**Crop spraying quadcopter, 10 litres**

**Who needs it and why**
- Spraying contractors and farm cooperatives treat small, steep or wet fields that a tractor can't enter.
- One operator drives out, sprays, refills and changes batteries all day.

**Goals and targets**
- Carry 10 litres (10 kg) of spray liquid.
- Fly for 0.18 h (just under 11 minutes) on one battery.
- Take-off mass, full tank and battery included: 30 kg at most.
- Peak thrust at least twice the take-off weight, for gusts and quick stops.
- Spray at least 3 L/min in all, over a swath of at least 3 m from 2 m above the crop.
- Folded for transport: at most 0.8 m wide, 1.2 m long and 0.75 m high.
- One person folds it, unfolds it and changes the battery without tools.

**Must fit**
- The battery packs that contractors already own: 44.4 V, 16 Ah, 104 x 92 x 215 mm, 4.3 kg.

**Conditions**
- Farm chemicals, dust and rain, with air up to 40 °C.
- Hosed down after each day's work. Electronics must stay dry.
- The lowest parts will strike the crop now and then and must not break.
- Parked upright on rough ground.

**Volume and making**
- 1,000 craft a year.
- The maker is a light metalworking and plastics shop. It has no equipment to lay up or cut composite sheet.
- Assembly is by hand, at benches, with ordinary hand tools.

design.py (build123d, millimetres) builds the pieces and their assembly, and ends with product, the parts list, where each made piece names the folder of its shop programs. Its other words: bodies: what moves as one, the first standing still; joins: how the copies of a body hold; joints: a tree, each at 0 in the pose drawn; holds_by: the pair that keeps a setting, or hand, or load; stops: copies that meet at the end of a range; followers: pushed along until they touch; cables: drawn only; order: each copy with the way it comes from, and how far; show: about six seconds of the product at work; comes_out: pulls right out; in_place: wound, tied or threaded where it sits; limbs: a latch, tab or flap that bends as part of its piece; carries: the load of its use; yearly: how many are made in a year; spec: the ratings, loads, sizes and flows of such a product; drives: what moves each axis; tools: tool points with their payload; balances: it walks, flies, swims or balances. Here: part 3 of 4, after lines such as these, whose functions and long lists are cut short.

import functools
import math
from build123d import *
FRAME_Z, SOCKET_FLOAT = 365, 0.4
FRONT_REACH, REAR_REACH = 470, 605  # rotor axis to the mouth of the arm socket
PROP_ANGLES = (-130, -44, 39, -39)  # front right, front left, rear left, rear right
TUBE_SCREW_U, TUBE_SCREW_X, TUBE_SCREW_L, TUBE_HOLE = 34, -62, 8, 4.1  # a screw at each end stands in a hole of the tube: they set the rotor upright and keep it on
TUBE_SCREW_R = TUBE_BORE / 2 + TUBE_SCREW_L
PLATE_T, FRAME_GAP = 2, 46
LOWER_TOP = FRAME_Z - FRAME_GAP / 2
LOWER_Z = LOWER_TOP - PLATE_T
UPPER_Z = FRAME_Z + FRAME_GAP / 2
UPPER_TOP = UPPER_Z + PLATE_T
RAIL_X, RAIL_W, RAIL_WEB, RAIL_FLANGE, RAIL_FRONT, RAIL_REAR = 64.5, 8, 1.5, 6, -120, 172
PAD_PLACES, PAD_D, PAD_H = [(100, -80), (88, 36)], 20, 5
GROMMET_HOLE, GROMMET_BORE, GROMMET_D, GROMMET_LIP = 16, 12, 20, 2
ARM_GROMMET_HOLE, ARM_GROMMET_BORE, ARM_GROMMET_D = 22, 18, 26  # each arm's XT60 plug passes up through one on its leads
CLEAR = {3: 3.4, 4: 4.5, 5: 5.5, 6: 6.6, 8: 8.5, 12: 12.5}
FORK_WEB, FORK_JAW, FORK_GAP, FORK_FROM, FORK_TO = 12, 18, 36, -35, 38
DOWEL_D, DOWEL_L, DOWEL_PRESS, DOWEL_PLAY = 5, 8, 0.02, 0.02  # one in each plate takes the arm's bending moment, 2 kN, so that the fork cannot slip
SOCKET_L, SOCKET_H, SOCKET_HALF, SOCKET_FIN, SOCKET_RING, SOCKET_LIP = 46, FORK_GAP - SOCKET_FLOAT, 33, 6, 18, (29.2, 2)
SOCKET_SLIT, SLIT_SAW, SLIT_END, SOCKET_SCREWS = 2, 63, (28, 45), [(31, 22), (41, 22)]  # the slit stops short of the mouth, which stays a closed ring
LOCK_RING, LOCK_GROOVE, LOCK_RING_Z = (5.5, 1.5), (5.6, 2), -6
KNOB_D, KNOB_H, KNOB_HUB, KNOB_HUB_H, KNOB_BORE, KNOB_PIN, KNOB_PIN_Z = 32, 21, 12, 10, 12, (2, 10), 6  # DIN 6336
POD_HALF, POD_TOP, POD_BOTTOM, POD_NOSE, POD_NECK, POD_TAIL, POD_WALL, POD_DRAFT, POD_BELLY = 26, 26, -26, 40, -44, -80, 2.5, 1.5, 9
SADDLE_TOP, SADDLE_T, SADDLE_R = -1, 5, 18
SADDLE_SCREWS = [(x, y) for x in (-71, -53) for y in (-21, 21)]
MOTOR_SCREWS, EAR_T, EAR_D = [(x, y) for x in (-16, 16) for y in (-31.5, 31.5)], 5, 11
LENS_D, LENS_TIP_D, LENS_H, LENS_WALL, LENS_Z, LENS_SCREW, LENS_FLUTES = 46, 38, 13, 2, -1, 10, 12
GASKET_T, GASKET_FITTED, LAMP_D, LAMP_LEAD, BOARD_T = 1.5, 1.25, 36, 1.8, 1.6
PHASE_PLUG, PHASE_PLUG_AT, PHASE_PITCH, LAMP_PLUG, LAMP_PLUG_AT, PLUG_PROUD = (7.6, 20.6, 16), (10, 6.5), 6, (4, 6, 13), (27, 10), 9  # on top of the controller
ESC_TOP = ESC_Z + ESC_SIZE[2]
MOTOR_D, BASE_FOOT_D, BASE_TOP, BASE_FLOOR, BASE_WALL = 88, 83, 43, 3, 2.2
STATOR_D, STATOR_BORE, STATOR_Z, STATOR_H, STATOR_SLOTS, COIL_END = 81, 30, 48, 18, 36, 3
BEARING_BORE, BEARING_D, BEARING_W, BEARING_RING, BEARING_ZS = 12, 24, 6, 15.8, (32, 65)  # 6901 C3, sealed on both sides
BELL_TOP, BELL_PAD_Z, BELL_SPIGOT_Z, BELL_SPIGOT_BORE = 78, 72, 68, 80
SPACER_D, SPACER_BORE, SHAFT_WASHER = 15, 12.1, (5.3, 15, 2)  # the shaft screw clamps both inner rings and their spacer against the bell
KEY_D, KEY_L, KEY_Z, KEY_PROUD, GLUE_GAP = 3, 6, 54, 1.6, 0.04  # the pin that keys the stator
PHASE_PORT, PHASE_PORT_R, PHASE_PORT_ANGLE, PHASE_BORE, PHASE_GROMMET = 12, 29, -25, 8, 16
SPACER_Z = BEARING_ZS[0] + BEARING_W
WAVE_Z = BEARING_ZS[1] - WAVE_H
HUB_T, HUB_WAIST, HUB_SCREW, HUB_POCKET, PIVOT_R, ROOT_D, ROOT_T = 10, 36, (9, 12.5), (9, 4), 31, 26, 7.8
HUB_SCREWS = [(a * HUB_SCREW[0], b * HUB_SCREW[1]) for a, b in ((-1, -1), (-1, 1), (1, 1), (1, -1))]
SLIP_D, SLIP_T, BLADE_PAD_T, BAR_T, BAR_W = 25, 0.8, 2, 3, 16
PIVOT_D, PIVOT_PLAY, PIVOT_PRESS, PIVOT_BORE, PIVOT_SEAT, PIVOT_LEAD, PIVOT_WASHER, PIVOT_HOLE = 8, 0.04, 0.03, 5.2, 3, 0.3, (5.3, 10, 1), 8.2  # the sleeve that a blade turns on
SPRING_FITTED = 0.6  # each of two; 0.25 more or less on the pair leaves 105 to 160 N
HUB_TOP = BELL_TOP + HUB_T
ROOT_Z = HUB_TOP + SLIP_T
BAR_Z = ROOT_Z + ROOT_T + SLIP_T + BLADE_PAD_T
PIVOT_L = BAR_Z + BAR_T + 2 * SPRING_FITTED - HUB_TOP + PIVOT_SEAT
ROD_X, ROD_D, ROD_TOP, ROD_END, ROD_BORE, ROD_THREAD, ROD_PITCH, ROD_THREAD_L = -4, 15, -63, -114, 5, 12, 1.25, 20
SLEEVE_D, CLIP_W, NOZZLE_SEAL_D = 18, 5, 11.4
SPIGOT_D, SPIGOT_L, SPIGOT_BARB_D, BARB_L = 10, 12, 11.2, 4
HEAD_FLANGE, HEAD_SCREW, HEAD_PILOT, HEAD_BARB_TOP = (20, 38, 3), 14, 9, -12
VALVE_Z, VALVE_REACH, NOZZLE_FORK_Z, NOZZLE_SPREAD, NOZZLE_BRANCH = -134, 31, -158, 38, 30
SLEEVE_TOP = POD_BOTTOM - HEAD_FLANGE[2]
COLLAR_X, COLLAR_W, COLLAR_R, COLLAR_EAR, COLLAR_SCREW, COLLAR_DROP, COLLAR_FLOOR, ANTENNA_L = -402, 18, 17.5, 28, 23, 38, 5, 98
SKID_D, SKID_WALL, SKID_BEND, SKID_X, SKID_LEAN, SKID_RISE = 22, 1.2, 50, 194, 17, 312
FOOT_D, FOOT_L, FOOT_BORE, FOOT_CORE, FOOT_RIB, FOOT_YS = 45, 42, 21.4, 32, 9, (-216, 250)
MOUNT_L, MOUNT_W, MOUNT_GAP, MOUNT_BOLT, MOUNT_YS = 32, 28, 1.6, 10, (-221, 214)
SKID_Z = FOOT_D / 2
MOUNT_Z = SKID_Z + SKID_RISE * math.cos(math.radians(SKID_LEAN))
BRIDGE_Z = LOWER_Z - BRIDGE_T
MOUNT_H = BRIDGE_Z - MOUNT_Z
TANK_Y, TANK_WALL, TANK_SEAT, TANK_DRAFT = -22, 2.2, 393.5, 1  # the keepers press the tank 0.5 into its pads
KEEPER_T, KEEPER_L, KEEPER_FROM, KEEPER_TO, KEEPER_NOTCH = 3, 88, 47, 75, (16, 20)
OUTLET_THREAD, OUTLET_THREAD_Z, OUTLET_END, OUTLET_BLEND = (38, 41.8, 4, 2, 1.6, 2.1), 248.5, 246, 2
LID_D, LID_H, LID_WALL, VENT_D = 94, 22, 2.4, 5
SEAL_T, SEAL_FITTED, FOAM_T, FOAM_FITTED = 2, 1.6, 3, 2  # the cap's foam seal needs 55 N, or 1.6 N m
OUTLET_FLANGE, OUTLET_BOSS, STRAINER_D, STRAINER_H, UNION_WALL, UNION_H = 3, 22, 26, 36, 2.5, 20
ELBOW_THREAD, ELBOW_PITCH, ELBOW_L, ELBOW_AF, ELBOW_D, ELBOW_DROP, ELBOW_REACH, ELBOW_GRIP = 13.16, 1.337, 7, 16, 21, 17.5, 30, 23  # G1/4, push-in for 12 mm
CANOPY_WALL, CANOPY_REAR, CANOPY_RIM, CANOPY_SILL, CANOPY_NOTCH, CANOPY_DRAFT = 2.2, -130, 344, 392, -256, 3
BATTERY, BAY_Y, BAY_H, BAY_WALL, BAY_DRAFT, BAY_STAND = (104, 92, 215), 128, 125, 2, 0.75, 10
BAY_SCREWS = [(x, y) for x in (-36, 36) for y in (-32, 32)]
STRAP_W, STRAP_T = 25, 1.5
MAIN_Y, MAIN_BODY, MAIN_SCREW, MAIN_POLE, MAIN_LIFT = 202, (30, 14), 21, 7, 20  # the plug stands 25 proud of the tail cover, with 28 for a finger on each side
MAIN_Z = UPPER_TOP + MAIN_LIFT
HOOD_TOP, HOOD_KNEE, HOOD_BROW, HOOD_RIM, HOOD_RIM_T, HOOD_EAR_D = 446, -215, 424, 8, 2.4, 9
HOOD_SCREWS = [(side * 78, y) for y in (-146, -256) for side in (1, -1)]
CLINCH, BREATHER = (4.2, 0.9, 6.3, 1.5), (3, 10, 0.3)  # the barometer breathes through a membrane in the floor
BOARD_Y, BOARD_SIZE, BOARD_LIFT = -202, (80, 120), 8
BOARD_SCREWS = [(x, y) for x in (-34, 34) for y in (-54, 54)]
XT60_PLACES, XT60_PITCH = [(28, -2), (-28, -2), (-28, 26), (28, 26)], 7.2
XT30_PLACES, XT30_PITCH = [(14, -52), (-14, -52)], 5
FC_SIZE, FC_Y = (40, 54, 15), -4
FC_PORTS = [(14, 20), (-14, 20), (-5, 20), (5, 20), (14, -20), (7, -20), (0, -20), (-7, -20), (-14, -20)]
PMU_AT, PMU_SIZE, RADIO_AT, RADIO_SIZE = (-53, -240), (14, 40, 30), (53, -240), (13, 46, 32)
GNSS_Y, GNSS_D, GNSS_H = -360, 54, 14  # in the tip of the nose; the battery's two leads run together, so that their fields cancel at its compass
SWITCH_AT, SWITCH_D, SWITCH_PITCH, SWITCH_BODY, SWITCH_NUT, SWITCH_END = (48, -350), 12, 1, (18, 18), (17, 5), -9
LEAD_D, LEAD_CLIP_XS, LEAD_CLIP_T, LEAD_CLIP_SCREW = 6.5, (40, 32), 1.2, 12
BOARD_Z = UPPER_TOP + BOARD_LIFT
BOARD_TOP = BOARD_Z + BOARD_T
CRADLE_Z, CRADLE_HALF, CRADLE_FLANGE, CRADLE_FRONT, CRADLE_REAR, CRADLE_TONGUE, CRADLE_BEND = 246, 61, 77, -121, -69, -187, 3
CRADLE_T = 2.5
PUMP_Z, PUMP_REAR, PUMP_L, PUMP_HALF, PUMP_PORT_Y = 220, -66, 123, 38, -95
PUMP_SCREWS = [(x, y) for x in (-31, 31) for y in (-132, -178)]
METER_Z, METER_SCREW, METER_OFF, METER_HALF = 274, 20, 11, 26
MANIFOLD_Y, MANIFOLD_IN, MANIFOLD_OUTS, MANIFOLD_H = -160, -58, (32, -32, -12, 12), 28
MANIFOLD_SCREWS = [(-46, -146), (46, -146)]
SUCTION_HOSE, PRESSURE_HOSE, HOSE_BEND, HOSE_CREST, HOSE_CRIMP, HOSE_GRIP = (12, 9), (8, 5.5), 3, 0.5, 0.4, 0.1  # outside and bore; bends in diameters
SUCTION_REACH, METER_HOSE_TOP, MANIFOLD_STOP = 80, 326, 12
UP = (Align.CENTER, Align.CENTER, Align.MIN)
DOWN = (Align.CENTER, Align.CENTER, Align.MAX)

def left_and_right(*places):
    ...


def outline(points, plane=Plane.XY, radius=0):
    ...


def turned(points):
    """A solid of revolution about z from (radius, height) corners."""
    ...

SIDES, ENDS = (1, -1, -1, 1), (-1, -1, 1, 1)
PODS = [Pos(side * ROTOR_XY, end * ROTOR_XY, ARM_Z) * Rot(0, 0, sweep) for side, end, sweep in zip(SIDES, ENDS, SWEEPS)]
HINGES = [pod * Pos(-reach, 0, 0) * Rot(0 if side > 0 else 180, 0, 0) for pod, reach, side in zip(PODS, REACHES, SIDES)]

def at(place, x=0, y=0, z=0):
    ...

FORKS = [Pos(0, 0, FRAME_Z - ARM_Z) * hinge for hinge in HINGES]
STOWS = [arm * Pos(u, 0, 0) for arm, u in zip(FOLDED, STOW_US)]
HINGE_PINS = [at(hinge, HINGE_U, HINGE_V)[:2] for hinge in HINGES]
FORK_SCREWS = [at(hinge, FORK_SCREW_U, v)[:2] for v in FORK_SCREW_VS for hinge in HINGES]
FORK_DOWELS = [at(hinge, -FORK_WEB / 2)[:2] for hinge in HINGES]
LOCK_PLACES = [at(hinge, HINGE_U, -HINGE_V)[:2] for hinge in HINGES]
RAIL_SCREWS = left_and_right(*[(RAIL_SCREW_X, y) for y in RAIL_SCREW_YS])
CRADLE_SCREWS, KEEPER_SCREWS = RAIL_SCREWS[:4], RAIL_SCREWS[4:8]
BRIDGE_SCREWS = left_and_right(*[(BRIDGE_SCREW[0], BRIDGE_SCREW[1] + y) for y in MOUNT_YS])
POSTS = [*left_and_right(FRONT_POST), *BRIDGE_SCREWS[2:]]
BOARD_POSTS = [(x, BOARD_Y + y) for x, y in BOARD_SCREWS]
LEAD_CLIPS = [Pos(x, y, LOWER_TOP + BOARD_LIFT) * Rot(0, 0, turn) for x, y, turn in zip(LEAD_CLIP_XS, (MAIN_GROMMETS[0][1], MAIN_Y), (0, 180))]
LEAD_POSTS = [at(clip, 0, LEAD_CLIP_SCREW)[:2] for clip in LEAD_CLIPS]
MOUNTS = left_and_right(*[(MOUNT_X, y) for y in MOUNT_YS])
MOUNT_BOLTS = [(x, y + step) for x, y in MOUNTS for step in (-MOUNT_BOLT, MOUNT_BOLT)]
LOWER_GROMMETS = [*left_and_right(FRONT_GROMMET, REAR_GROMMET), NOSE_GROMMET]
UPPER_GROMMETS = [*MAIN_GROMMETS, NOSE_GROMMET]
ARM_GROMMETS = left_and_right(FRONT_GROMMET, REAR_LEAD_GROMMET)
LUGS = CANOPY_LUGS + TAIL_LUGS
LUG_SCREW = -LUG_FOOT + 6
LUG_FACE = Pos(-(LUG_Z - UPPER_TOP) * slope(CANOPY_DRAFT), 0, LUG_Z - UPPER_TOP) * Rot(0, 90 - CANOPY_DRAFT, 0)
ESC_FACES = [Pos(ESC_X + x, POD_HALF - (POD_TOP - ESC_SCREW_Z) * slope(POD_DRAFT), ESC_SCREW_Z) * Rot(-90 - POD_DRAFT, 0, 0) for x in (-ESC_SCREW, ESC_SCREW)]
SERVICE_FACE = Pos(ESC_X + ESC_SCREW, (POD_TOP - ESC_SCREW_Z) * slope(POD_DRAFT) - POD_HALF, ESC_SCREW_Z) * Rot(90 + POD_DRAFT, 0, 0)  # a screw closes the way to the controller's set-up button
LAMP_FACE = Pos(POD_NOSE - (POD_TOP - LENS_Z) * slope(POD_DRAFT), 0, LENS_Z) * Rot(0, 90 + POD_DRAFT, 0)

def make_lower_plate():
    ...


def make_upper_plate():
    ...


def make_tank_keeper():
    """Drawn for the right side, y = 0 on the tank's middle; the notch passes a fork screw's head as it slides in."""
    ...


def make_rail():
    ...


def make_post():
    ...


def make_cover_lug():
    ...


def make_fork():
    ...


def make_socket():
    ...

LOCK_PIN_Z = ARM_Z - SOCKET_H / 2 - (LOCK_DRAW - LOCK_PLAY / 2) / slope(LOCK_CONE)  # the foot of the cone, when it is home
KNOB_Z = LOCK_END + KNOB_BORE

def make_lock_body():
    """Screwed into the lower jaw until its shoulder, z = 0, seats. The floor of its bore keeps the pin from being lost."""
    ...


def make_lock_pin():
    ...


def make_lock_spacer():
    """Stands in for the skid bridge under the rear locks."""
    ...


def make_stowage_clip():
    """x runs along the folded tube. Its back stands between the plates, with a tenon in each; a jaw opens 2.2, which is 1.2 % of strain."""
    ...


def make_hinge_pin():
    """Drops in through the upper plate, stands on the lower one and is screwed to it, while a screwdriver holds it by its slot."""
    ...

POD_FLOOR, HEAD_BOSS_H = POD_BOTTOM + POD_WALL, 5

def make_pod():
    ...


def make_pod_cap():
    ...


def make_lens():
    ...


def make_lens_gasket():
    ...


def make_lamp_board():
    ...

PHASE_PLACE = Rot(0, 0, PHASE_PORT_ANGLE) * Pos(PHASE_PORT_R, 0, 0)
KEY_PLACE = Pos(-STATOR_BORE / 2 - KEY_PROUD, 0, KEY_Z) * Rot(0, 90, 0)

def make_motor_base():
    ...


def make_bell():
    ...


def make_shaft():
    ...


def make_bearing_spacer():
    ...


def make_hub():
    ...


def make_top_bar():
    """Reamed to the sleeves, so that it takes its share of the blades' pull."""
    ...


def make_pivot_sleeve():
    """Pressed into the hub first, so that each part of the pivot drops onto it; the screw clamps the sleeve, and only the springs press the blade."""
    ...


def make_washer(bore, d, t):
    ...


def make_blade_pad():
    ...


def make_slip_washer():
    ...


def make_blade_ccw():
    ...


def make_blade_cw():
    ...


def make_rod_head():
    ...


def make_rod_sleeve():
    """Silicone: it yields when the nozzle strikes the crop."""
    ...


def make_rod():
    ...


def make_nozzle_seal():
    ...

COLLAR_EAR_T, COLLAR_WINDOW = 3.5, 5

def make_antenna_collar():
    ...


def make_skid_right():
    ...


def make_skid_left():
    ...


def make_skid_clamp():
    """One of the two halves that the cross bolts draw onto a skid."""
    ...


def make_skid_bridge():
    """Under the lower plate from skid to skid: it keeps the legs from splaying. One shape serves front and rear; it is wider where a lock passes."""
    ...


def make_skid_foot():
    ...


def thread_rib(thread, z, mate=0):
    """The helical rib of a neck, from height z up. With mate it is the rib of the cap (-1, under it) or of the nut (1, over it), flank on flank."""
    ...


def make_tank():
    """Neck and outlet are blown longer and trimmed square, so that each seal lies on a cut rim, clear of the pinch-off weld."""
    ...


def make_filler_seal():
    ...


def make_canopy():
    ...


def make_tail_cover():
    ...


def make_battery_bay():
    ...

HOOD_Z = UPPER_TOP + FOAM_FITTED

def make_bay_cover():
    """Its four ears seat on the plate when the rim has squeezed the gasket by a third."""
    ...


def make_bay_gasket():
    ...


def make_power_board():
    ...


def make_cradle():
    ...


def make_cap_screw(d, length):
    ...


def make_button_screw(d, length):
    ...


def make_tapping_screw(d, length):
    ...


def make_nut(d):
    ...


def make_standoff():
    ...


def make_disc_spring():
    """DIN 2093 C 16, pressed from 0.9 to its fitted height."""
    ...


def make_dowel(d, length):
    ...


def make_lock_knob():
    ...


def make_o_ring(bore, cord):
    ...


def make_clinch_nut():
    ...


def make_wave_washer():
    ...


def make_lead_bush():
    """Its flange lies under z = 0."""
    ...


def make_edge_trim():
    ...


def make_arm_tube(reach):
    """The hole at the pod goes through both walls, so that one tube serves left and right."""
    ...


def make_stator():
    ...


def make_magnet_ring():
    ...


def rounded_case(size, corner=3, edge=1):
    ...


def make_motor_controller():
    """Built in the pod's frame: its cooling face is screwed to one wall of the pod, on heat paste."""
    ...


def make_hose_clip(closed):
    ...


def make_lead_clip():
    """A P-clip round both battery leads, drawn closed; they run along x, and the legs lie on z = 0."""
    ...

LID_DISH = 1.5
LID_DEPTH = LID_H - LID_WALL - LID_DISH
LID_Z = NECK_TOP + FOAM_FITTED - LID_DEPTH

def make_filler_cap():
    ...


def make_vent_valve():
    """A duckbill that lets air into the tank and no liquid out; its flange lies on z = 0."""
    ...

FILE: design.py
NOZZLE_WAYS = [Pos(0, 0, NOZZLE_FORK_Z) * Rot(180 + side * NOZZLE_SPREAD, 0, 0) for side in (1, -1)]
NOZZLE_BRANCH_D, NOZZLE_SEAT = 14, ROD_END - ROD_THREAD_L - SEAL_FITTED


def make_nozzle_body():
    with BuildPart() as nozzle:
        add(turned([(0, ROD_END), (9, ROD_END), (9, VALVE_Z + 10), (10.5, VALVE_Z + 8), (10.5, VALVE_Z - 9), (8.5, VALVE_Z - 10), (8.5, VALVE_Z - 12), (12, VALVE_Z - 13), (12, NOZZLE_FORK_Z + 2),
                    (8, NOZZLE_FORK_Z - 5), (0, NOZZLE_FORK_Z - 5)]))
        with Locations(Pos(0, 0, VALVE_Z) * Rot(0, -90, 0)):  # anti-drip valve and its cap
            add(turned([(0, -15), (3.5, -15), (3.5, 0), (8, 0), (8, 15), (10.5, 15), (10.5, VALVE_REACH - 4), (7, VALVE_REACH), (0, VALVE_REACH)]))
        with Locations(*NOZZLE_WAYS):
            Cylinder(NOZZLE_BRANCH_D / 2, NOZZLE_BRANCH, align=UP)
        with Locations(*NOZZLE_WAYS):
            Cylinder(2, NOZZLE_BRANCH, align=UP, mode=Mode.SUBTRACT)
        add(turned([(0, ROD_END), (ROD_THREAD / 2, ROD_END), (ROD_THREAD / 2, NOZZLE_SEAT), (ROD_BORE / 2, NOZZLE_SEAT), (ROD_BORE / 2, NOZZLE_FORK_Z - 2), (0, NOZZLE_FORK_Z - 2)]), mode=Mode.SUBTRACT)
    return nozzle.part


def make_nozzle_cap():
    """Bayonet cap with a flat fan tip; z = 0 is the end of the branch. The fan stands square to the plane in which the two branches part."""
    with BuildPart() as cap:
        add(turned([(0, -7), (10.5, -7), (10.5, 5), (9, 8), (4.5, 8), (3.5, 11), (0, 11)]))
        with Locations((0, 0, 0.5)):
            Box(28, 3, 11)
        Cylinder(NOZZLE_BRANCH_D / 2, 7, align=DOWN, mode=Mode.SUBTRACT)
        Cylinder(2, 9, align=UP, mode=Mode.SUBTRACT)
        with Locations((0, 0, 11)):
            Box(8, 1.2, 5, mode=Mode.SUBTRACT)
    return cap.part


ANTENNA_STUD = 9


def make_antenna():
    return turned([(0, ANTENNA_STUD), (3, ANTENNA_STUD), (3, 0), (5.5, 0), (5.5, -10), (4.2, -14), (3.8, 2 - ANTENNA_L), (2.5, -ANTENNA_L), (0, -ANTENNA_L)])


def make_grommet(hole, bore, d, wall):
    """The wall lies under z = 0."""
    with BuildPart() as grommet:
        with Locations((0, 0, GROMMET_LIP / 2), (0, 0, -wall - GROMMET_LIP / 2)):
            Cylinder(d / 2, GROMMET_LIP)
        fillet(grommet.edges(), 0.4 * GROMMET_LIP)
        Cylinder(hole / 2, wall, align=DOWN)
        Hole(bore / 2)
        fillet(grommet.edges().filter_by(GeomType.CIRCLE).filter_by(lambda edge: abs(edge.radius - bore / 2) < 0.01), 0.2 * GROMMET_LIP)
    return grommet.part


def make_tank_pad():
    return turned([(0, 0), (PAD_D / 2, 0), (0.42 * PAD_D, -PAD_H), (0, -PAD_H)])


OUTLET_Z, ELBOW_Z = OUTLET_END - SEAL_FITTED, PUMP_Z + ELBOW_DROP
UNION_Z = OUTLET_Z - OUTLET_FLANGE - UNION_WALL


def make_tank_outlet():
    """The top of its flange is z = 0. It goes up into the sump from outside, and comes out for cleaning, or to drain the tank, when the union nut is undone by hand."""
    flange, boss, port, r, low = OUTLET_THREAD[0] / 2, OUTLET_BOSS / 2, ELBOW_THREAD / 2, STRAINER_D / 2, ELBOW_Z - OUTLET_Z
    with BuildPart() as outlet:
        add(turned([(port, low), (boss, low), (boss, -OUTLET_FLANGE), (flange, -OUTLET_FLANGE), (flange, 0), (r, 0), (r - 1, STRAINER_H), (0, STRAINER_H), (0, STRAINER_H - 2), (r - 3, STRAINER_H - 2),
                    (r - 2, 3.5), (5, 3.5), (5, low + ELBOW_L + 2), (port, low + ELBOW_L + 2)]))
        with PolarLocations(r - 1, 12):
            with Locations((0, 0, 3.5)):
                Box(6, 3, STRAINER_H - 8, align=UP, mode=Mode.SUBTRACT)
    return outlet.part


def make_outlet_nut():
    hole, bore = OUTLET_BOSS / 2 + 0.5, OUTLET_THREAD[1] / 2
    with BuildPart() as nut:
        add(turned([(hole, 0), (bore + UNION_WALL, 0), (bore + UNION_WALL, UNION_H), (bore, UNION_H), (bore, UNION_WALL), (hole, UNION_WALL)]))
        with PolarLocations(bore + UNION_WALL + 0.5, 12):  # grip ribs
            Box(3, 2.5, UNION_H, align=UP)
        add(thread_rib(OUTLET_THREAD, OUTLET_THREAD_Z - UNION_Z, 1))
    return nut.part


def barb(hose, bore, start, end):
    """A hose tail along z."""
    root, crest = hose[1] / 2, hose[1] / 2 + HOSE_CREST
    return turned([(bore / 2, start), (root, start), (root, end - 10), (crest, end - 10), (root, end - 5), (crest, end - 5), (root - 0.2, end), (bore / 2, end)])


def make_hose(size, *corners):
    with BuildPart() as hose:
        with BuildLine():
            FilletPolyline(*corners, radius=HOSE_BEND * size[0])
        with BuildSketch(Plane(corners[0], z_dir=Vector(corners[1]) - Vector(corners[0]))):
            Circle(size[0] / 2)
            Circle(size[1] / 2, mode=Mode.SUBTRACT)
        sweep()
    return hose.part


def make_elbow():
    """Its hexagon seats on z = 0; the hose is pushed in from +x, and comes out when the collar is pressed."""
    r, way, grip = ELBOW_D / 2, 4.2, (SUCTION_HOSE[0] - HOSE_GRIP) / 2
    with BuildPart() as elbow:
        Cylinder(ELBOW_THREAD / 2, ELBOW_L, align=UP)
        with BuildSketch():
            RegularPolygon(ELBOW_AF / 2, 6, major_radius=False)
        extrude(amount=-5.5)
        with Locations((0, 0, -5.5)):
            Cylinder(r - 1, ELBOW_DROP + r - 5.5, align=DOWN)
        with Locations(Pos(0, 0, -ELBOW_DROP) * Rot(0, 90, 0)):
            add(turned([(0, 0), (r - 0.5, 0), (r - 0.5, ELBOW_REACH - 3), (7, ELBOW_REACH - 3), (7, ELBOW_REACH - 2), (8, ELBOW_REACH - 2), (8, ELBOW_REACH), (0, ELBOW_REACH)]))
            add(turned([(0, 0), (way, 0), (way, ELBOW_REACH - ELBOW_GRIP), (grip, ELBOW_REACH - ELBOW_GRIP), (grip, ELBOW_REACH), (0, ELBOW_REACH)]), mode=Mode.SUBTRACT)
        with Locations((0, 0, ELBOW_L)):
            Cylinder(way, ELBOW_L + ELBOW_DROP + way + 0.5, align=DOWN, mode=Mode.SUBTRACT)
    return elbow.part


PUMP_FOOT = 4
PUMP_AXIS = Pos(0, PUMP_REAR, PUMP_Z) * Rot(90, 0, 0)


def make_pump():
    """Built along z from the head, which faces the tail; y is up."""
    top, port = CRADLE_Z - PUMP_Z, PUMP_REAR - PUMP_PORT_Y
    with BuildPart() as pump:
        add(rounded_case((44, 48, 62), 8, 2))
        Cylinder(22, PUMP_L, align=UP)
        with Locations((0, top, PUMP_L - 4)):
            Box(2 * PUMP_HALF, PUMP_FOOT, 60, align=(Align.CENTER, Align.MAX, Align.MAX))
            Box(24, 10, 60, align=(Align.CENTER, Align.MAX, Align.MAX))
        for side, hose in ((1, SUCTION_HOSE), (-1, PRESSURE_HOSE)):
            with Locations(Pos(0, 0, port) * Rot(0, 90 * side, 0)):
                add(barb(hose, 4, 20, PUMP_HALF))
        with Locations((0, 0, port)):
            Cylinder(2, 2 * PUMP_HALF, rotation=(0, 90, 0), mode=Mode.SUBTRACT)
        add(turned([(0, 40), (13, 40), (13, 58), (4.03, 58), (4.03, 74), (19, 74), (19, PUMP_L - 4), (3, PUMP_L - 4), (3, PUMP_L), (0, PUMP_L)]), mode=Mode.SUBTRACT)
        with Locations(*[(x, top, PUMP_REAR - y) for x, y in PUMP_SCREWS]):
            Cylinder(CLEAR[4] / 2, 3 * PUMP_FOOT, rotation=(90, 0, 0), mode=Mode.SUBTRACT)
    return pump.part


def make_pump_rotor():
    with BuildPart() as rotor:
        add(turned([(0, 42), (4, 42), (4, 74.1), (18, 74.1), (18, PUMP_L - 4.1), (0, PUMP_L - 4.1)]))
        with Locations((0, 1.5, 49)):  # the eccentric
            Cylinder(9.5, 10)
    return rotor.part


METER_BACK = 3

def make_flow_meter():
    """Its back lies on x = 0; the liquid rises through it."""
    with BuildPart() as meter:
        with BuildSketch(Plane.YZ):
            SlotCenterToCenter(2 * METER_SCREW, 10)
            with Locations((-METER_SCREW, 0), (METER_SCREW, 0)):
                Circle(CLEAR[3] / 2, mode=Mode.SUBTRACT)
        extrude(amount=-METER_BACK)
        with Locations(Plane.YZ):
            Cylinder(14, 2 * METER_OFF - 2, align=DOWN)
        with Locations(Pos(-METER_OFF, 0, 0), Pos(-METER_OFF, 0, 0) * Rot(180, 0, 0)):
            add(barb(PRESSURE_HOSE, 4, 12, METER_HALF))
        with Locations((-METER_OFF, 0, 0)):
            Cylinder(2, 2 * METER_HALF, mode=Mode.SUBTRACT)
    return meter.part


MANIFOLD_BAR = 16


def make_manifold():
    first, last = MANIFOLD_IN, max(MANIFOLD_OUTS)
    with BuildPart() as manifold:
        with BuildSketch():
            with Locations(((first + last) / 2, 0)):
                SlotCenterToCenter(last - first, MANIFOLD_BAR)
        extrude(amount=MANIFOLD_BAR)
        with BuildSketch():
            with Locations(*[(x, y - MANIFOLD_Y) for x, y in MANIFOLD_SCREWS]):
                Circle(5.5)
            with Locations((0, (MANIFOLD_SCREWS[0][1] - MANIFOLD_Y) / 2)):
                Rectangle(2 * MANIFOLD_SCREWS[1][0], MANIFOLD_SCREWS[0][1] - MANIFOLD_Y)
        extrude(amount=7)
        for x, hose in ((MANIFOLD_IN, PRESSURE_HOSE[0] - HOSE_GRIP), *[(x, 6) for x in MANIFOLD_OUTS]):
            with Locations((x, 0)):
                Cylinder(hose / 2 + 3, MANIFOLD_H, align=UP)
            with Locations((x, 0, MANIFOLD_BAR / 2 - 3)):
                Cylinder(hose / 2, MANIFOLD_H, align=UP, mode=Mode.SUBTRACT)
        with Locations(((first + last) / 2, 0, MANIFOLD_BAR / 2)):
            Cylinder(2.5, last - first, rotation=(0, 90, 0), mode=Mode.SUBTRACT)
        with Locations(*[(x, y - MANIFOLD_Y) for x, y in MANIFOLD_SCREWS]):
            Hole(4 / 2)
    return manifold.part


def make_battery():
    with BuildPart() as battery:
        add(rounded_case(BATTERY, 5, 3))
        with Locations(*[(0, side * BATTERY[1] / 2, BATTERY[2] - 62) for side in (1, -1)]):  # finger grips
            Box(70, 12, 22, mode=Mode.SUBTRACT)
        with Locations((0, BATTERY[1] / 2, BATTERY[2] - 25)):  # cable outlet
            Box(32, 4, 16)
    return battery.part


STRAP_H = LOWER_TOP + BAY_STAND + BATTERY[2] - LOWER_Z


def make_strap():
    with BuildPart() as strap:
        with BuildSketch(Plane.XZ):
            with Locations((0, STRAP_H / 2)):
                RectangleRounded(BATTERY[0] + 2 * STRAP_T, STRAP_H + 2 * STRAP_T, STRAP_T)
                Rectangle(BATTERY[0], STRAP_H, mode=Mode.SUBTRACT)
        extrude(amount=STRAP_W / 2, both=True)
    return strap.part


# across, along, body, tongue and plug height of the keyed power connectors
XT60, XT30, PLUG_GRIP = (8.2, 15.6, 8, 7, 16), (5.2, 10.2, 6, 5, 11), 0.04


def keyed_outline(across, along):
    x, y, key = across / 2, along / 2, across / 3
    return outline([(x, -y), (x, y - key), (x - key, y), (key - x, y), (-x, y - key), (-x, -y)])


def make_power_socket(size):
    across, along, high, tongue, _ = size
    with BuildPart() as socket:
        extrude(keyed_outline(across, along), amount=high, dir=(0, 0, 1))
        extrude(keyed_outline(across - 1.6, along - 1.6), amount=high + tongue, dir=(0, 0, 1))
    return socket.part


def make_power_plug(size):
    across, along, _, tongue, high = size
    with BuildPart() as plug:
        extrude(keyed_outline(across, along), amount=high, dir=(0, 0, 1))
        extrude(keyed_outline(across - 1.6 - PLUG_GRIP, along - 1.6 - PLUG_GRIP), amount=tongue, dir=(0, 0, 1), mode=Mode.SUBTRACT)
    return plug.part


MAIN_FLANGE, MAIN_DEPTH, MAIN_PLUG_H = 3, 12, 30


def make_main_socket():
    with BuildPart() as socket:
        with BuildSketch():
            RectangleRounded(*MAIN_BODY, 3)
        extrude(amount=MAIN_DEPTH, both=True)
        with BuildSketch():
            SlotCenterToCenter(2 * MAIN_SCREW, MAIN_BODY[1] + 3)
            with Locations(*left_and_right((MAIN_SCREW, 0))):
                Circle(CLEAR[3] / 2, mode=Mode.SUBTRACT)
        extrude(amount=MAIN_FLANGE)
    return socket.part


def make_main_plug():
    with BuildPart() as plug:
        add(rounded_case((MAIN_BODY[0] + 3, MAIN_BODY[1] + 3, MAIN_PLUG_H), 4.5, 2))
        for z in (14, 19, 24):  # grip ribs
            with BuildSketch(Plane.XY.offset(z)):
                RectangleRounded(MAIN_BODY[0] + 5, MAIN_BODY[1] + 5, 5.5)
            extrude(amount=2)
        with BuildSketch():
            RectangleRounded(*[size - PLUG_GRIP for size in MAIN_BODY], 3)
        extrude(amount=MAIN_DEPTH - MAIN_FLANGE, mode=Mode.SUBTRACT)
    return plug.part


SIGNAL_PLUG, SIGNAL_DEPTH = (4.5, 8, 9), 5


def make_keyed_plug(size):
    with BuildPart() as plug:
        extrude(keyed_outline(*size[:2]), amount=size[2], dir=(0, 0, 1))
    return plug.part


def make_flight_controller():
    with BuildPart() as controller:
        add(rounded_case(FC_SIZE))
        with BuildSketch(Plane.XY.offset(FC_SIZE[2])):
            with Locations(*FC_PORTS):
                add(keyed_outline(*[size - PLUG_GRIP for size in SIGNAL_PLUG[:2]]))
        extrude(amount=SIGNAL_DEPTH, dir=(0, 0, -1), mode=Mode.SUBTRACT)
    return controller.part


def make_disc(d, t):
    with BuildPart() as disc:
        Cylinder(d / 2, t, align=UP)
    return disc.part


def make_gnss():
    with BuildPart() as antenna:
        Cylinder(GNSS_D / 2, GNSS_H, align=UP)
        fillet(antenna.edges().group_by(Axis.Z)[-1], 6)
    return antenna.part


def make_motor_switch():
    """Its body stands on z = 0; the bush goes down through the lower plate, and the lever hangs from it."""
    (d, high), bush = SWITCH_BODY, SWITCH_D / 2
    return turned([(0, high), (d / 2, high), (d / 2, 0), (bush, 0), (bush, SWITCH_END), (2, SWITCH_END), (3, SWITCH_END - 16), (0, SWITCH_END - 16)])


def make_switch_nut():
    flats, high = SWITCH_NUT
    with BuildPart() as nut:
        with BuildSketch():
            RegularPolygon(flats / 2, 6, major_radius=False)
        extrude(amount=high)
        Hole(SWITCH_D / 2)
    return nut.part


# ================================================================ where things stand
FLIP = Rot(180, 0, 0)
ALONG_X, ALONG_Y = Rot(0, 90, 0), Rot(-90, 0, 0)
ARMS = range(4)
ROTORS = [Pos(*at(pod)) * Rot(0, 0, angle) for pod, angle in zip(PODS, PROP_ANGLES)]
PIVOTS = [rotor * Rot(0, 0, turn) * Pos(PIVOT_R, 0, 0) for rotor in ROTORS for turn in (0, 180)]
RODS = [pod * Pos(ROD_X, 0, 0) for pod in PODS]
LAMPS = [pod * LAMP_FACE for pod in PODS]
COLLARS = [PODS[k] * Pos(COLLAR_X, 0, 0) * Rot(0, 0, 0 if SIDES[k] > 0 else 180) for k in (2, 3)]
LOCKS = [Pos(x, y, LOCK_PIN_Z) for x, y in LOCK_PLACES]
ON_BOARD = Pos(0, BOARD_Y, BOARD_TOP)
ON_FC = ON_BOARD * Pos(0, FC_Y, FC_SIZE[2])
MINUS_AHEAD = Rot(0, 0, 180)  # the chamfered end of an XT60 is minus
CRADLE_TOP = CRADLE_Z + CRADLE_T
BATTERY_Z = LOWER_TOP + BAY_STAND
METER_X = -CRADLE_HALF - METER_OFF
SUCTION_WAY = [(ELBOW_REACH - ELBOW_GRIP, TANK_Y, PUMP_Z), (SUCTION_REACH, TANK_Y, PUMP_Z), (SUCTION_REACH, PUMP_PORT_Y, PUMP_Z), (PUMP_HALF - 16, PUMP_PORT_Y, PUMP_Z)]
PUMP_WAY = [(16 - PUMP_HALF, PUMP_PORT_Y, PUMP_Z), (METER_X, PUMP_PORT_Y, PUMP_Z), (METER_X, PUMP_PORT_Y, METER_Z - METER_HALF + 11)]
METER_WAY = [(METER_X, PUMP_PORT_Y, METER_Z + METER_HALF - 11), (METER_X, PUMP_PORT_Y, METER_HOSE_TOP), (MANIFOLD_IN, MANIFOLD_Y, METER_HOSE_TOP), (MANIFOLD_IN, MANIFOLD_Y, CRADLE_TOP + MANIFOLD_STOP)]
SUCTION_CLIP = Pos(PUMP_HALF - 13, PUMP_PORT_Y, PUMP_Z) * ALONG_X
PRESSURE_CLIPS = [Pos(13 - PUMP_HALF, PUMP_PORT_Y, PUMP_Z) * ALONG_X, *[Pos(METER_X, PUMP_PORT_Y, METER_Z + side * (METER_HALF - 7.5)) for side in (-1, 1)]]

if __name__ == "__main__":
    m3x5, m3x6, m3x10, m4x8 = make_button_screw(3, 5), make_button_screw(3, 6), make_button_screw(3, 10), make_button_screw(4, 8)
    m3x8, m4x10 = make_button_screw(3, 8), make_button_screw(4, 10)
    m4x12, m4x16, m3_nut, m4_nut = make_cap_screw(4, 12), make_cap_screw(4, 16), make_nut(3), make_nut(4)

    def copies(piece, places):
        return [place * piece for place in places]

    def standing(points, z, turn=Rot(0, 0, 0)):
        return [Pos(x, y, z) * turn for x, y in points]

    def on_each(frames, *places):
        return [frame * place for frame in frames for place in places]

    assembly = Compound(children=[
        Pos(0, 0, LOWER_Z) * make_lower_plate(),  # Lower plate-1
        Pos(0, 0, UPPER_Z) * make_upper_plate(),  # Upper plate-1
        *copies(make_rail(), [Pos(RAIL_X, 0, FRAME_Z), Pos(-RAIL_X, 0, FRAME_Z) * Rot(0, 180, 0)]),  # Side rail
        *copies(m4x8, standing(RAIL_SCREWS[8:], LOWER_Z, FLIP) + standing(RAIL_SCREWS, UPPER_TOP)),  # Rail screw
        *copies(make_post(), standing(POSTS, LOWER_TOP)),  # Post
        *copies(m4x8, standing(POSTS[:2], LOWER_Z, FLIP) + standing(POSTS, UPPER_TOP)),  # Post screw
        *copies(make_grommet(GROMMET_HOLE, GROMMET_BORE, GROMMET_D, PLATE_T), standing(LOWER_GROMMETS, LOWER_TOP) + standing(UPPER_GROMMETS, UPPER_TOP)),  # Grommet
        *copies(make_grommet(ARM_GROMMET_HOLE, ARM_GROMMET_BORE, ARM_GROMMET_D, PLATE_T), standing(ARM_GROMMETS, UPPER_TOP)),  # Arm grommet
        *copies(make_fork(), FORKS),  # Hinge fork
        *copies(make_dowel(DOWEL_D, DOWEL_L), standing(FORK_DOWELS, LOWER_Z) + standing(FORK_DOWELS, UPPER_TOP - DOWEL_L)),  # Fork dowel
        *copies(make_lead_bush(), [*on_each(FORKS, Pos(-FORK_WEB, 0, 0) * ALONG_X), *on_each(HINGES, Pos(SOCKET_LIP[1], 0, 0) * ALONG_X), Pos(0, MAIN_Y, UPPER_TOP) * FLIP]),  # Lead bush
        *copies(m4x8, standing(FORK_SCREWS[2:], LOWER_Z, FLIP) + standing(FORK_SCREWS, UPPER_TOP)),  # Fork screw
        *copies(make_hinge_pin(), standing(HINGE_PINS, LOWER_TOP)),  # Hinge pin
        *copies(m4x8, standing(HINGE_PINS, LOWER_Z, FLIP)),  # Hinge screw
        *copies(make_lock_body(), standing(LOCK_PLACES, BRIDGE_Z)),  # Lock body
        *copies(make_lock_pin(), LOCKS),  # Lock pin
        *copies(make_o_ring(*LOCK_RING), on_each(LOCKS, Pos(0, 0, LOCK_RING_Z))),  # Lock ring
        *copies(make_lock_knob(), on_each(LOCKS, Pos(0, 0, KNOB_Z) * FLIP)),  # Lock knob
        *copies(make_washer(0.6 * KNOB_PIN[0], *KNOB_PIN), on_each(LOCKS, Pos(-KNOB_PIN[1] / 2, 0, KNOB_Z - KNOB_PIN_Z) * ALONG_X)),  # Knob pin
        *copies(make_lock_spacer(), standing(LOCK_PLACES[2:], BRIDGE_Z)),  # Lock spacer
        *copies(make_socket(), HINGES),  # Arm socket
        *copies(make_stowage_clip(), STOWS),  # Stowage clip
        *copies(make_button_screw(4, 35), on_each(HINGES, *standing(SOCKET_SCREWS, SOCKET_H / 2))),  # Socket screw
        *copies(make_arm_tube(FRONT_REACH), on_each(HINGES[:2], Pos(SOCKET_LIP[1], 0, 0) * ALONG_X)),  # Front tube
        *copies(make_arm_tube(REAR_REACH), on_each(HINGES[2:], Pos(SOCKET_LIP[1], 0, 0) * ALONG_X)),  # Rear tube
        *copies(m4x8, on_each(HINGES, Pos(TUBE_SCREW_U, -TUBE_SCREW_R, 0) * Rot(90, 0, 0)) + on_each(PODS, Pos(TUBE_SCREW_X, 0, -TUBE_SCREW_R) * FLIP)),  # Tube screw
        *copies(make_pod(), PODS),  # Pod
        *copies(make_pod_cap(), PODS),  # Pod cap
        *copies(m4x16, on_each(PODS, *standing(SADDLE_SCREWS, SADDLE_TOP - SADDLE_T, FLIP))),  # Pod screw
        *copies(make_motor_controller(), PODS),  # Motor controller
        *copies(m3x8, on_each(PODS, *ESC_FACES)),  # Controller screw
        *copies(m3x5, on_each(PODS, SERVICE_FACE)),  # Service screw
        *copies(make_keyed_plug(PHASE_PLUG), on_each(PODS, Pos(*PHASE_PLUG_AT, ESC_TOP + PLUG_PROUD - PHASE_PLUG[2]))),  # Motor plug
        *copies(make_keyed_plug(LAMP_PLUG), on_each(PODS, Pos(*LAMP_PLUG_AT, ESC_TOP + PLUG_PROUD - LAMP_PLUG[2]))),  # Lamp plug
        *copies(make_lens_gasket(), LAMPS),  # Lens gasket
        *copies(make_lamp_board(), on_each(LAMPS, Pos(0, 0, GASKET_FITTED))),  # Lamp board
        *copies(make_lens(), on_each(LAMPS, Pos(0, 0, GASKET_FITTED))),  # Lens
        *copies(make_tapping_screw(2.9, 13), on_each(LAMPS, *standing([(0, -LENS_SCREW), (0, LENS_SCREW)], -POD_WALL, FLIP))),  # Lens screw
        *copies(make_motor_base(), PODS),  # Motor base
        *copies(m4x16, on_each(PODS, *standing(MOTOR_SCREWS, POD_TOP - EAR_T, FLIP))),  # Motor screw
        *copies(make_grommet(PHASE_PORT, PHASE_BORE, PHASE_GROMMET, BASE_FLOOR), on_each(PODS, PHASE_PLACE * Pos(0, 0, POD_TOP + BASE_FLOOR))),  # Motor grommet
        *copies(make_dowel(KEY_D, KEY_L), on_each(PODS, KEY_PLACE)),  # Stator pin
        *copies(make_stator(), PODS),  # Stator
        *copies(make_washer(BEARING_RING + 0.6, BEARING_D, BEARING_W), on_each(PODS, *[Pos(0, 0, z) for z in BEARING_ZS])),  # Bearing outer ring
        *copies(make_washer(BEARING_BORE, BEARING_RING, BEARING_W), on_each(PODS, *[Pos(0, 0, z) for z in BEARING_ZS])),  # Bearing inner ring
        *copies(make_shaft(), ROTORS),  # Shaft
        *copies(make_bearing_spacer(), on_each(ROTORS, Pos(0, 0, SPACER_Z))),  # Bearing spacer
        *copies(make_wave_washer(), on_each(PODS, Pos(0, 0, WAVE_Z))),  # Wave washer
        *copies(make_washer(*SHAFT_WASHER), on_each(ROTORS, Pos(0, 0, BEARING_ZS[0] - SHAFT_WASHER[2]))),  # Shaft washer
        *copies(make_button_screw(5, 10), on_each(ROTORS, Pos(0, 0, BEARING_ZS[0] - SHAFT_WASHER[2]) * FLIP)),  # Shaft screw
        *copies(make_bell(), ROTORS),  # Bell
        *copies(make_magnet_ring(), ROTORS),  # Magnet ring
        *copies(make_hub(), on_each(ROTORS, Pos(0, 0, BELL_TOP))),  # Hub
        *copies(m4x12, on_each(ROTORS, *standing(HUB_SCREWS, HUB_TOP - HUB_POCKET[1]))),  # Hub screw
        *copies(make_slip_washer(), on_each(PIVOTS, Pos(0, 0, HUB_TOP), Pos(0, 0, ROOT_Z + ROOT_T))),  # Slip washer
        *copies(make_blade_cw(), on_each(PIVOTS[0:2] + PIVOTS[4:6], Pos(0, 0, ROOT_Z))),  # Blade CW
        *copies(make_blade_ccw(), on_each(PIVOTS[2:4] + PIVOTS[6:8], Pos(0, 0, ROOT_Z))),  # Blade CCW
        *copies(make_blade_pad(), on_each(PIVOTS, Pos(0, 0, ROOT_Z + ROOT_T + SLIP_T))),  # Blade pad
        *copies(make_top_bar(), on_each(ROTORS, Pos(0, 0, BAR_Z))),  # Top bar
        *copies(make_disc_spring(), on_each(PIVOTS, Pos(0, 0, BAR_Z + BAR_T + SPRING_FITTED) * FLIP, Pos(0, 0, BAR_Z + BAR_T + SPRING_FITTED))),  # Disc spring
        *copies(make_pivot_sleeve(), on_each(PIVOTS, Pos(0, 0, HUB_TOP - PIVOT_SEAT))),  # Pivot sleeve
        *copies(make_washer(*PIVOT_WASHER), on_each(PIVOTS, Pos(0, 0, HUB_TOP - PIVOT_SEAT + PIVOT_L))),  # Pivot washer
        *copies(make_cap_screw(5, 25), on_each(PIVOTS, Pos(0, 0, HUB_TOP - PIVOT_SEAT + PIVOT_L + PIVOT_WASHER[2]))),  # Pivot screw
        *copies(make_rod_head(), RODS),  # Rod head
        *copies(m3x10, on_each(RODS, *standing([(0, -HEAD_SCREW), (0, HEAD_SCREW)], SLEEVE_TOP, FLIP))),  # Rod screw
        *copies(make_rod_sleeve(), on_each(RODS, Pos(0, 0, ROD_TOP))),  # Rod sleeve
        *copies(make_hose_clip(SLEEVE_D - 1.4), on_each(RODS, Pos(0, 0, SLEEVE_TOP - (SPIGOT_L - BARB_L) / 2), Pos(0, 0, ROD_TOP + (SPIGOT_L - BARB_L) / 2))),  # Sleeve clip
        *copies(make_hose_clip(6), on_each(RODS, Pos(0, 0, (HEAD_BARB_TOP - BARB_L + POD_FLOOR) / 2))),  # Arm hose clip
        *copies(make_rod(), RODS),  # Rod
        *copies(make_nozzle_seal(), on_each(RODS, Pos(0, 0, NOZZLE_SEAT))),  # Nozzle seal
        *copies(make_nozzle_body(), RODS),  # Nozzle body
        *copies(make_nozzle_cap(), on_each(RODS, *[way * Pos(0, 0, NOZZLE_BRANCH) for way in NOZZLE_WAYS])),  # Nozzle cap
        *copies(make_antenna_collar(), COLLARS),  # Antenna collar
        *copies(make_cap_screw(3, 14), on_each(COLLARS, Pos(0, -COLLAR_SCREW, COLLAR_EAR_T + SOCKET_SLIT / 2))),  # Collar screw
        *copies(m3_nut, on_each(COLLARS, Pos(0, -COLLAR_SCREW, -COLLAR_EAR_T - SOCKET_SLIT / 2) * FLIP)),  # Collar nut
        *copies(make_antenna(), on_each(COLLARS, Pos(0, 0, -COLLAR_DROP))),  # Antenna
        *copies(make_nut(6), on_each(COLLARS, Pos(0, 0, COLLAR_FLOOR - COLLAR_DROP))),  # Antenna nut
        Pos(SKID_X, 0, SKID_Z) * make_skid_right(),  # Right skid-1
        Pos(-SKID_X, 0, SKID_Z) * make_skid_left(),  # Left skid-1
        *copies(make_skid_foot(), standing(left_and_right(*[(SKID_X, y) for y in FOOT_YS]), SKID_Z, ALONG_Y)),  # Skid sleeve
        *copies(make_skid_bridge(), standing([(0, y) for y in MOUNT_YS], BRIDGE_Z)),  # Skid bridge
        *copies(make_button_screw(4, 14), standing(BRIDGE_SCREWS, BRIDGE_Z, FLIP)),  # Bridge screw
        *copies(make_skid_clamp(), standing(MOUNTS, MOUNT_Z) + standing(MOUNTS, MOUNT_Z, FLIP)),  # Skid clamp
        *copies(make_button_screw(4, 40), standing(MOUNT_BOLTS, LOWER_TOP)),  # Skid bolt
        *copies(m4_nut, standing(MOUNT_BOLTS, MOUNT_Z - MOUNT_H, FLIP)),  # Skid nut
        *copies(make_standoff(), standing(BOARD_POSTS, UPPER_TOP) + standing(LEAD_POSTS, LOWER_TOP)),  # Standoff
        Pos(0, BOARD_Y, BOARD_Z) * make_power_board(),  # Power board-1
        *copies(m3x5, standing(BOARD_POSTS, UPPER_Z, FLIP) + standing(LEAD_POSTS, LOWER_Z, FLIP)),  # Standoff screw
        *copies(m3x5, on_each([ON_BOARD], *standing(BOARD_SCREWS, 0))),  # Board screw
        *copies(make_lead_clip(), LEAD_CLIPS),  # Lead clip
        *copies(m3x6, on_each(LEAD_CLIPS, Pos(0, LEAD_CLIP_SCREW, 2 * LEAD_CLIP_T))),  # Lead clip screw
        *copies(make_power_socket(XT60), on_each([ON_BOARD], *standing(XT60_PLACES, 0, MINUS_AHEAD))),  # Arm power socket
        *copies(make_power_plug(XT60), on_each([ON_BOARD], *standing(XT60_PLACES, XT60[2], MINUS_AHEAD))),  # Arm power plug
        *copies(make_power_socket(XT30), on_each([ON_BOARD], *standing(XT30_PLACES, 0, Rot(0, 0, 90)))),  # Small power socket
        *copies(make_power_plug(XT30), on_each([ON_BOARD], *standing(XT30_PLACES, XT30[2], Rot(0, 0, 90)))),  # Small power plug
        ON_BOARD * Pos(0, FC_Y, 0) * make_flight_controller(),  # Flight controller-1
        *copies(make_keyed_plug(SIGNAL_PLUG), on_each([ON_FC], *standing(FC_PORTS, -SIGNAL_DEPTH))),  # Signal plug
        Pos(*PMU_AT, UPPER_TOP) * rounded_case(PMU_SIZE),  # Power module-1
        Pos(*RADIO_AT, UPPER_TOP) * rounded_case(RADIO_SIZE),  # Receiver-1
        Pos(0, BOARD_Y, UPPER_TOP) * make_disc(*BREATHER[1:]),  # Bay vent-1
        Pos(0, 0, UPPER_TOP) * make_bay_gasket(),  # Bay gasket-1
        Pos(0, 0, 0) * make_bay_cover(),  # Bay cover-1
        *copies(make_clinch_nut(), standing(HOOD_SCREWS, UPPER_Z, FLIP)),  # Bay cover nut
        *copies(m3x8, standing(HOOD_SCREWS, HOOD_Z + HOOD_RIM_T)),  # Bay cover screw
        Pos(0, GNSS_Y, LOWER_TOP) * make_gnss(),  # Satellite antenna-1
        Pos(*SWITCH_AT, LOWER_TOP) * make_motor_switch(),  # Motor switch-1
        Pos(*SWITCH_AT, LOWER_Z) * FLIP * make_switch_nut(),  # Switch nut-1
        *copies(make_washer(3.2, 6, MAIN_LIFT), standing(left_and_right((MAIN_SCREW, MAIN_Y)), UPPER_TOP)),  # Main socket spacer
        Pos(0, MAIN_Y, MAIN_Z) * make_main_socket(),  # Main socket-1
        Pos(0, MAIN_Y, MAIN_Z + MAIN_FLANGE) * make_main_plug(),  # Main plug-1
        *copies(make_button_screw(3, 30), standing(left_and_right((MAIN_SCREW, MAIN_Y)), MAIN_Z + MAIN_FLANGE)),  # Main socket screw
        *copies(m3_nut, standing(left_and_right((MAIN_SCREW, MAIN_Y)), UPPER_Z, FLIP)),  # Main socket nut
        Pos(0, BAY_Y, LOWER_TOP) * make_battery_bay(),  # Battery bay-1
        *copies(make_tapping_screw(3.5, 9.5), on_each([Pos(0, BAY_Y, 0)], *standing(BAY_SCREWS, LOWER_Z, FLIP))),  # Bay screw
        Pos(0, BAY_Y, BATTERY_Z) * make_battery(),  # Battery-1
        Pos(0, BAY_Y, LOWER_Z) * make_strap(),  # Battery strap-1
        Pos(0, 0, 0) * make_cradle(),  # Pump cradle-1
        *copies(m4x10, standing(CRADLE_SCREWS, LOWER_Z - CRADLE_T, FLIP)),  # Cradle screw
        PUMP_AXIS * make_pump(),  # Pump-1
        PUMP_AXIS * make_pump_rotor(),  # Pump rotor-1
        *copies(m4x16, standing(PUMP_SCREWS, CRADLE_Z - PUMP_FOOT, FLIP)),  # Pump screw
        *copies(m4_nut, standing(PUMP_SCREWS, CRADLE_TOP)),  # Pump nut
        Pos(-CRADLE_HALF, PUMP_PORT_Y, METER_Z) * make_flow_meter(),  # Flow meter-1
        *copies(make_button_screw(3, 12), [Pos(-CRADLE_HALF - METER_BACK, PUMP_PORT_Y + y, METER_Z) * Rot(0, -90, 0) for y in (-METER_SCREW, METER_SCREW)]),  # Meter screw
        *copies(m3_nut, [Pos(CRADLE_T - CRADLE_HALF, PUMP_PORT_Y + y, METER_Z) * ALONG_X for y in (-METER_SCREW, METER_SCREW)]),  # Meter nut
        Pos(0, MANIFOLD_Y, CRADLE_TOP) * make_manifold(),  # Manifold-1
        *copies(m4x8, standing(MANIFOLD_SCREWS, CRADLE_Z, FLIP)),  # Manifold screw
        Pos(0, 0, 0) * make_hose(SUCTION_HOSE, *SUCTION_WAY),  # Suction hose-1
        Pos(0, 0, 0) * make_hose(PRESSURE_HOSE, *PUMP_WAY),  # Pump hose-1
        Pos(0, 0, 0) * make_hose(PRESSURE_HOSE, *METER_WAY),  # Meter hose-1
        SUCTION_CLIP * make_hose_clip(SUCTION_HOSE[0] - HOSE_CRIMP),  # Suction hose clip-1
        *copies(make_hose_clip(PRESSURE_HOSE[0] - HOSE_CRIMP), PRESSURE_CLIPS),  # Pressure hose clip
        *copies(make_tank_pad(), standing(left_and_right(*PAD_PLACES), UPPER_TOP, FLIP)),  # Tank pad
        Pos(0, 0, UPPER_Z) * make_edge_trim(),  # Edge trim-1
        Pos(0, 0, 0) * make_tank(),  # Tank-1
        *copies(make_tank_keeper(), [Pos(0, TANK_Y, LOWER_Z - KEEPER_T) * Rot(0, 0, turn) for turn in (0, 180)]),  # Tank keeper
        *copies(m4x10, standing(KEEPER_SCREWS, LOWER_Z - KEEPER_T, FLIP)),  # Keeper screw
        Pos(0, TANK_Y, LID_Z) * make_filler_cap(),  # Filler cap-1
        Pos(0, TANK_Y, LID_Z + LID_DEPTH - FOAM_T) * make_filler_seal(),  # Filler seal-1

        Pos(0, TANK_Y, LID_Z + LID_H - LID_DISH) * make_vent_valve(),  # Vent valve-1
        Pos(0, TANK_Y, OUTLET_Z) * make_tank_outlet(),  # Tank outlet-1
        Pos(0, TANK_Y, OUTLET_Z) * make_washer(STRAINER_D, OUTLET_THREAD[0], SEAL_T),  # Outlet seal-1
        Pos(0, TANK_Y, UNION_Z) * make_outlet_nut(),  # Outlet nut-1
        Pos(0, TANK_Y, ELBOW_Z) * make_elbow(),  # Outlet elbow-1
        *copies(make_cover_lug(), LUGS),  # Cover lug
        *copies(m3x6, on_each(LUGS, Pos(LUG_SCREW, 0, -PLATE_T) * FLIP)),  # Lug screw
        Pos(0, 0, 0) * make_canopy(),  # Canopy-1
        Pos(0, 0, 0) * make_tail_cover(),  # Tail cover-1
        *copies(m3x6, on_each(LUGS, LUG_FACE * Pos(0, 0, CANOPY_WALL + 0.04))),  # Cover screw
    ])


# ================================================================ product
ARM_NAMES = ("front right", "front left", "rear left", "rear right")
ABOVE, BELOW = (0, 0, 1), (0, 0, -1)


def named(piece, first, last=None):
    return [f"{piece}-{n}" for n in range(first, (last or first) + 1)]


def of(k, *pieces, each=1):
    """The copies that belong to arm k."""
    return [copy for piece in pieces for copy in named(piece, k * each + 1, (k + 1) * each)]


def tube_of(k):
    return f"Front tube-{k + 1}" if k < 2 else f"Rear tube-{k - 1}"


def blade_of(k, b):
    return f"Blade {'CCW' if k % 2 else 'CW'}-{k // 2 * 2 + b + 1}"


def way(place, x=0, y=0, z=0):
    return tuple(Vector(at(place, x, y, z)) - Vector(at(place)))


def made(folder, material, finish, **more):
    return {"folder": folder, "material": material, "finish": finish, **more}


def bought(name, material, finish, grams, **more):
    return {"bought": name, "material": material, "finish": finish, "grams": grams, **more}


def standard(name, finish="stainless steel"):
    return {"bought": name, "finish": finish, "material": "stainless steel 304"}


def thread(male, d, pitch, start, end, x=0, y=0):
    return {"male": male, "d": d, "pitch": pitch, "from": [x, y, start], "to": [x, y, end]}


def put(copies, coming=ABOVE, travel=60, **more):
    return {"put": copies, "from": coming, "travel": travel, **more}


def cable(d, finish, *corners):
    """A cable along straight runs between (body, point) corners, bent at a little over three diameters."""
    points, through = [Vector(p) for _, p in corners], []
    for k, (body, _) in enumerate(corners):
        p = points[k]
        before = (p - points[k - 1] if k else points[1] - p).normalized()
        after = (points[k + 1] - p).normalized() if k + 1 < len(points) else before
        cut = 3.05 * d * math.tan(math.radians(before.get_angle(after)) / 2)
        spots = [(p - before * cut, before), (p + after * cut, after)] if cut > 0.01 else [(p, before)]
        through += [[body, [round(v, 2) for v in spot], [round(v, 4) for v in heading]] for spot, heading in spots]
    return {"d": d, "finish": finish, "through": through}


def on_frame(*points):
    return [("frame", point) for point in points]


def through_arm(k, pod_lane, root_lane):
    """From the pod's neck to the back of the hinge fork. A lead changes its height in the outer part of the tube, and moves to the middle in the inner part."""
    arm, side = f"{ARM_NAMES[k]} arm", SIDES[k]
    root = lambda u, v=root_lane[0]: at(HINGES[k], u, v, side * root_lane[1])
    return [(arm, at(PODS[k], POD_TAIL, *pod_lane)), (arm, root(160, side * pod_lane[0])), (arm, root(SOCKET_L)), (arm, root(SOCKET_LIP[1])), ("frame", root(-FORK_WEB))], root


def inboard(k, root, x):
    """The corner at which a lead from a rear fork turns forward along the rail."""
    a, b = Vector(root(0)), Vector(root(-10))
    return tuple(a + (b - a) * ((SIDES[k] * x - a.X) / (b.X - a.X)))


SLACK_U, SLACK_V = (-59, -26), (-44, -6)  # the loop behind a front fork, between the plates: it can give 90 mm, and the fold takes 45


def slack_loop(root, wider=0, longer=0, early=0):
    (far, near), (across, grommet) = SLACK_U, SLACK_V
    return [root(far - wider - longer), root(far - wider - longer, across - wider), root(near + wider, across - wider), root(near + wider, grommet - early)]


def over(start, end, high, fall=0):
    """Up or down from start, across, and on to end."""
    return [(*start[:2], high), (*end[:2], high - fall), end]


def pod_cables(k):
    """The motor's leads lie in a loop, long enough to plug them in with the motor held beside the pod."""
    on_pod = lambda *points: [(f"{ARM_NAMES[k]} arm", at(PODS[k], *point)) for point in points]
    plug, (port_x, port_y, _), runs = ESC_TOP + PLUG_PROUD, at(PHASE_PLACE), []
    for lane, x, y, low in ((-1, 1, 1.8, 10), (0, -2.1, 0, 13.1), (1, 1, -1.8, 10)):
        pole, bend, port = (PHASE_PLUG_AT[0], PHASE_PLUG_AT[1] + lane * PHASE_PITCH), -30 - 3.7 * lane, (port_x + x, port_y + y)
        runs.append(cable(3.5, "black silicone", *on_pod((*pole, plug), (*pole, plug + 11), (bend, 17.5 + 3.7 * lane, plug + 11), (bend, port[1], low + 4), (*port, low), (*port, STATOR_Z - COIL_END))))
    for pole, finish in ((-1, "red plastic"), (1, "black plastic")):
        board = at(LAMP_FACE, 0, pole * LAMP_LEAD, GASKET_FITTED)
        inside = (POD_NOSE - 2 * POD_WALL, *board[1:])
        runs.append(cable(1.2, finish, *on_pod(board, inside, *over(inside, (LAMP_PLUG_AT[0], LAMP_PLUG_AT[1] + pole, plug), plug + 8))))
    return runs
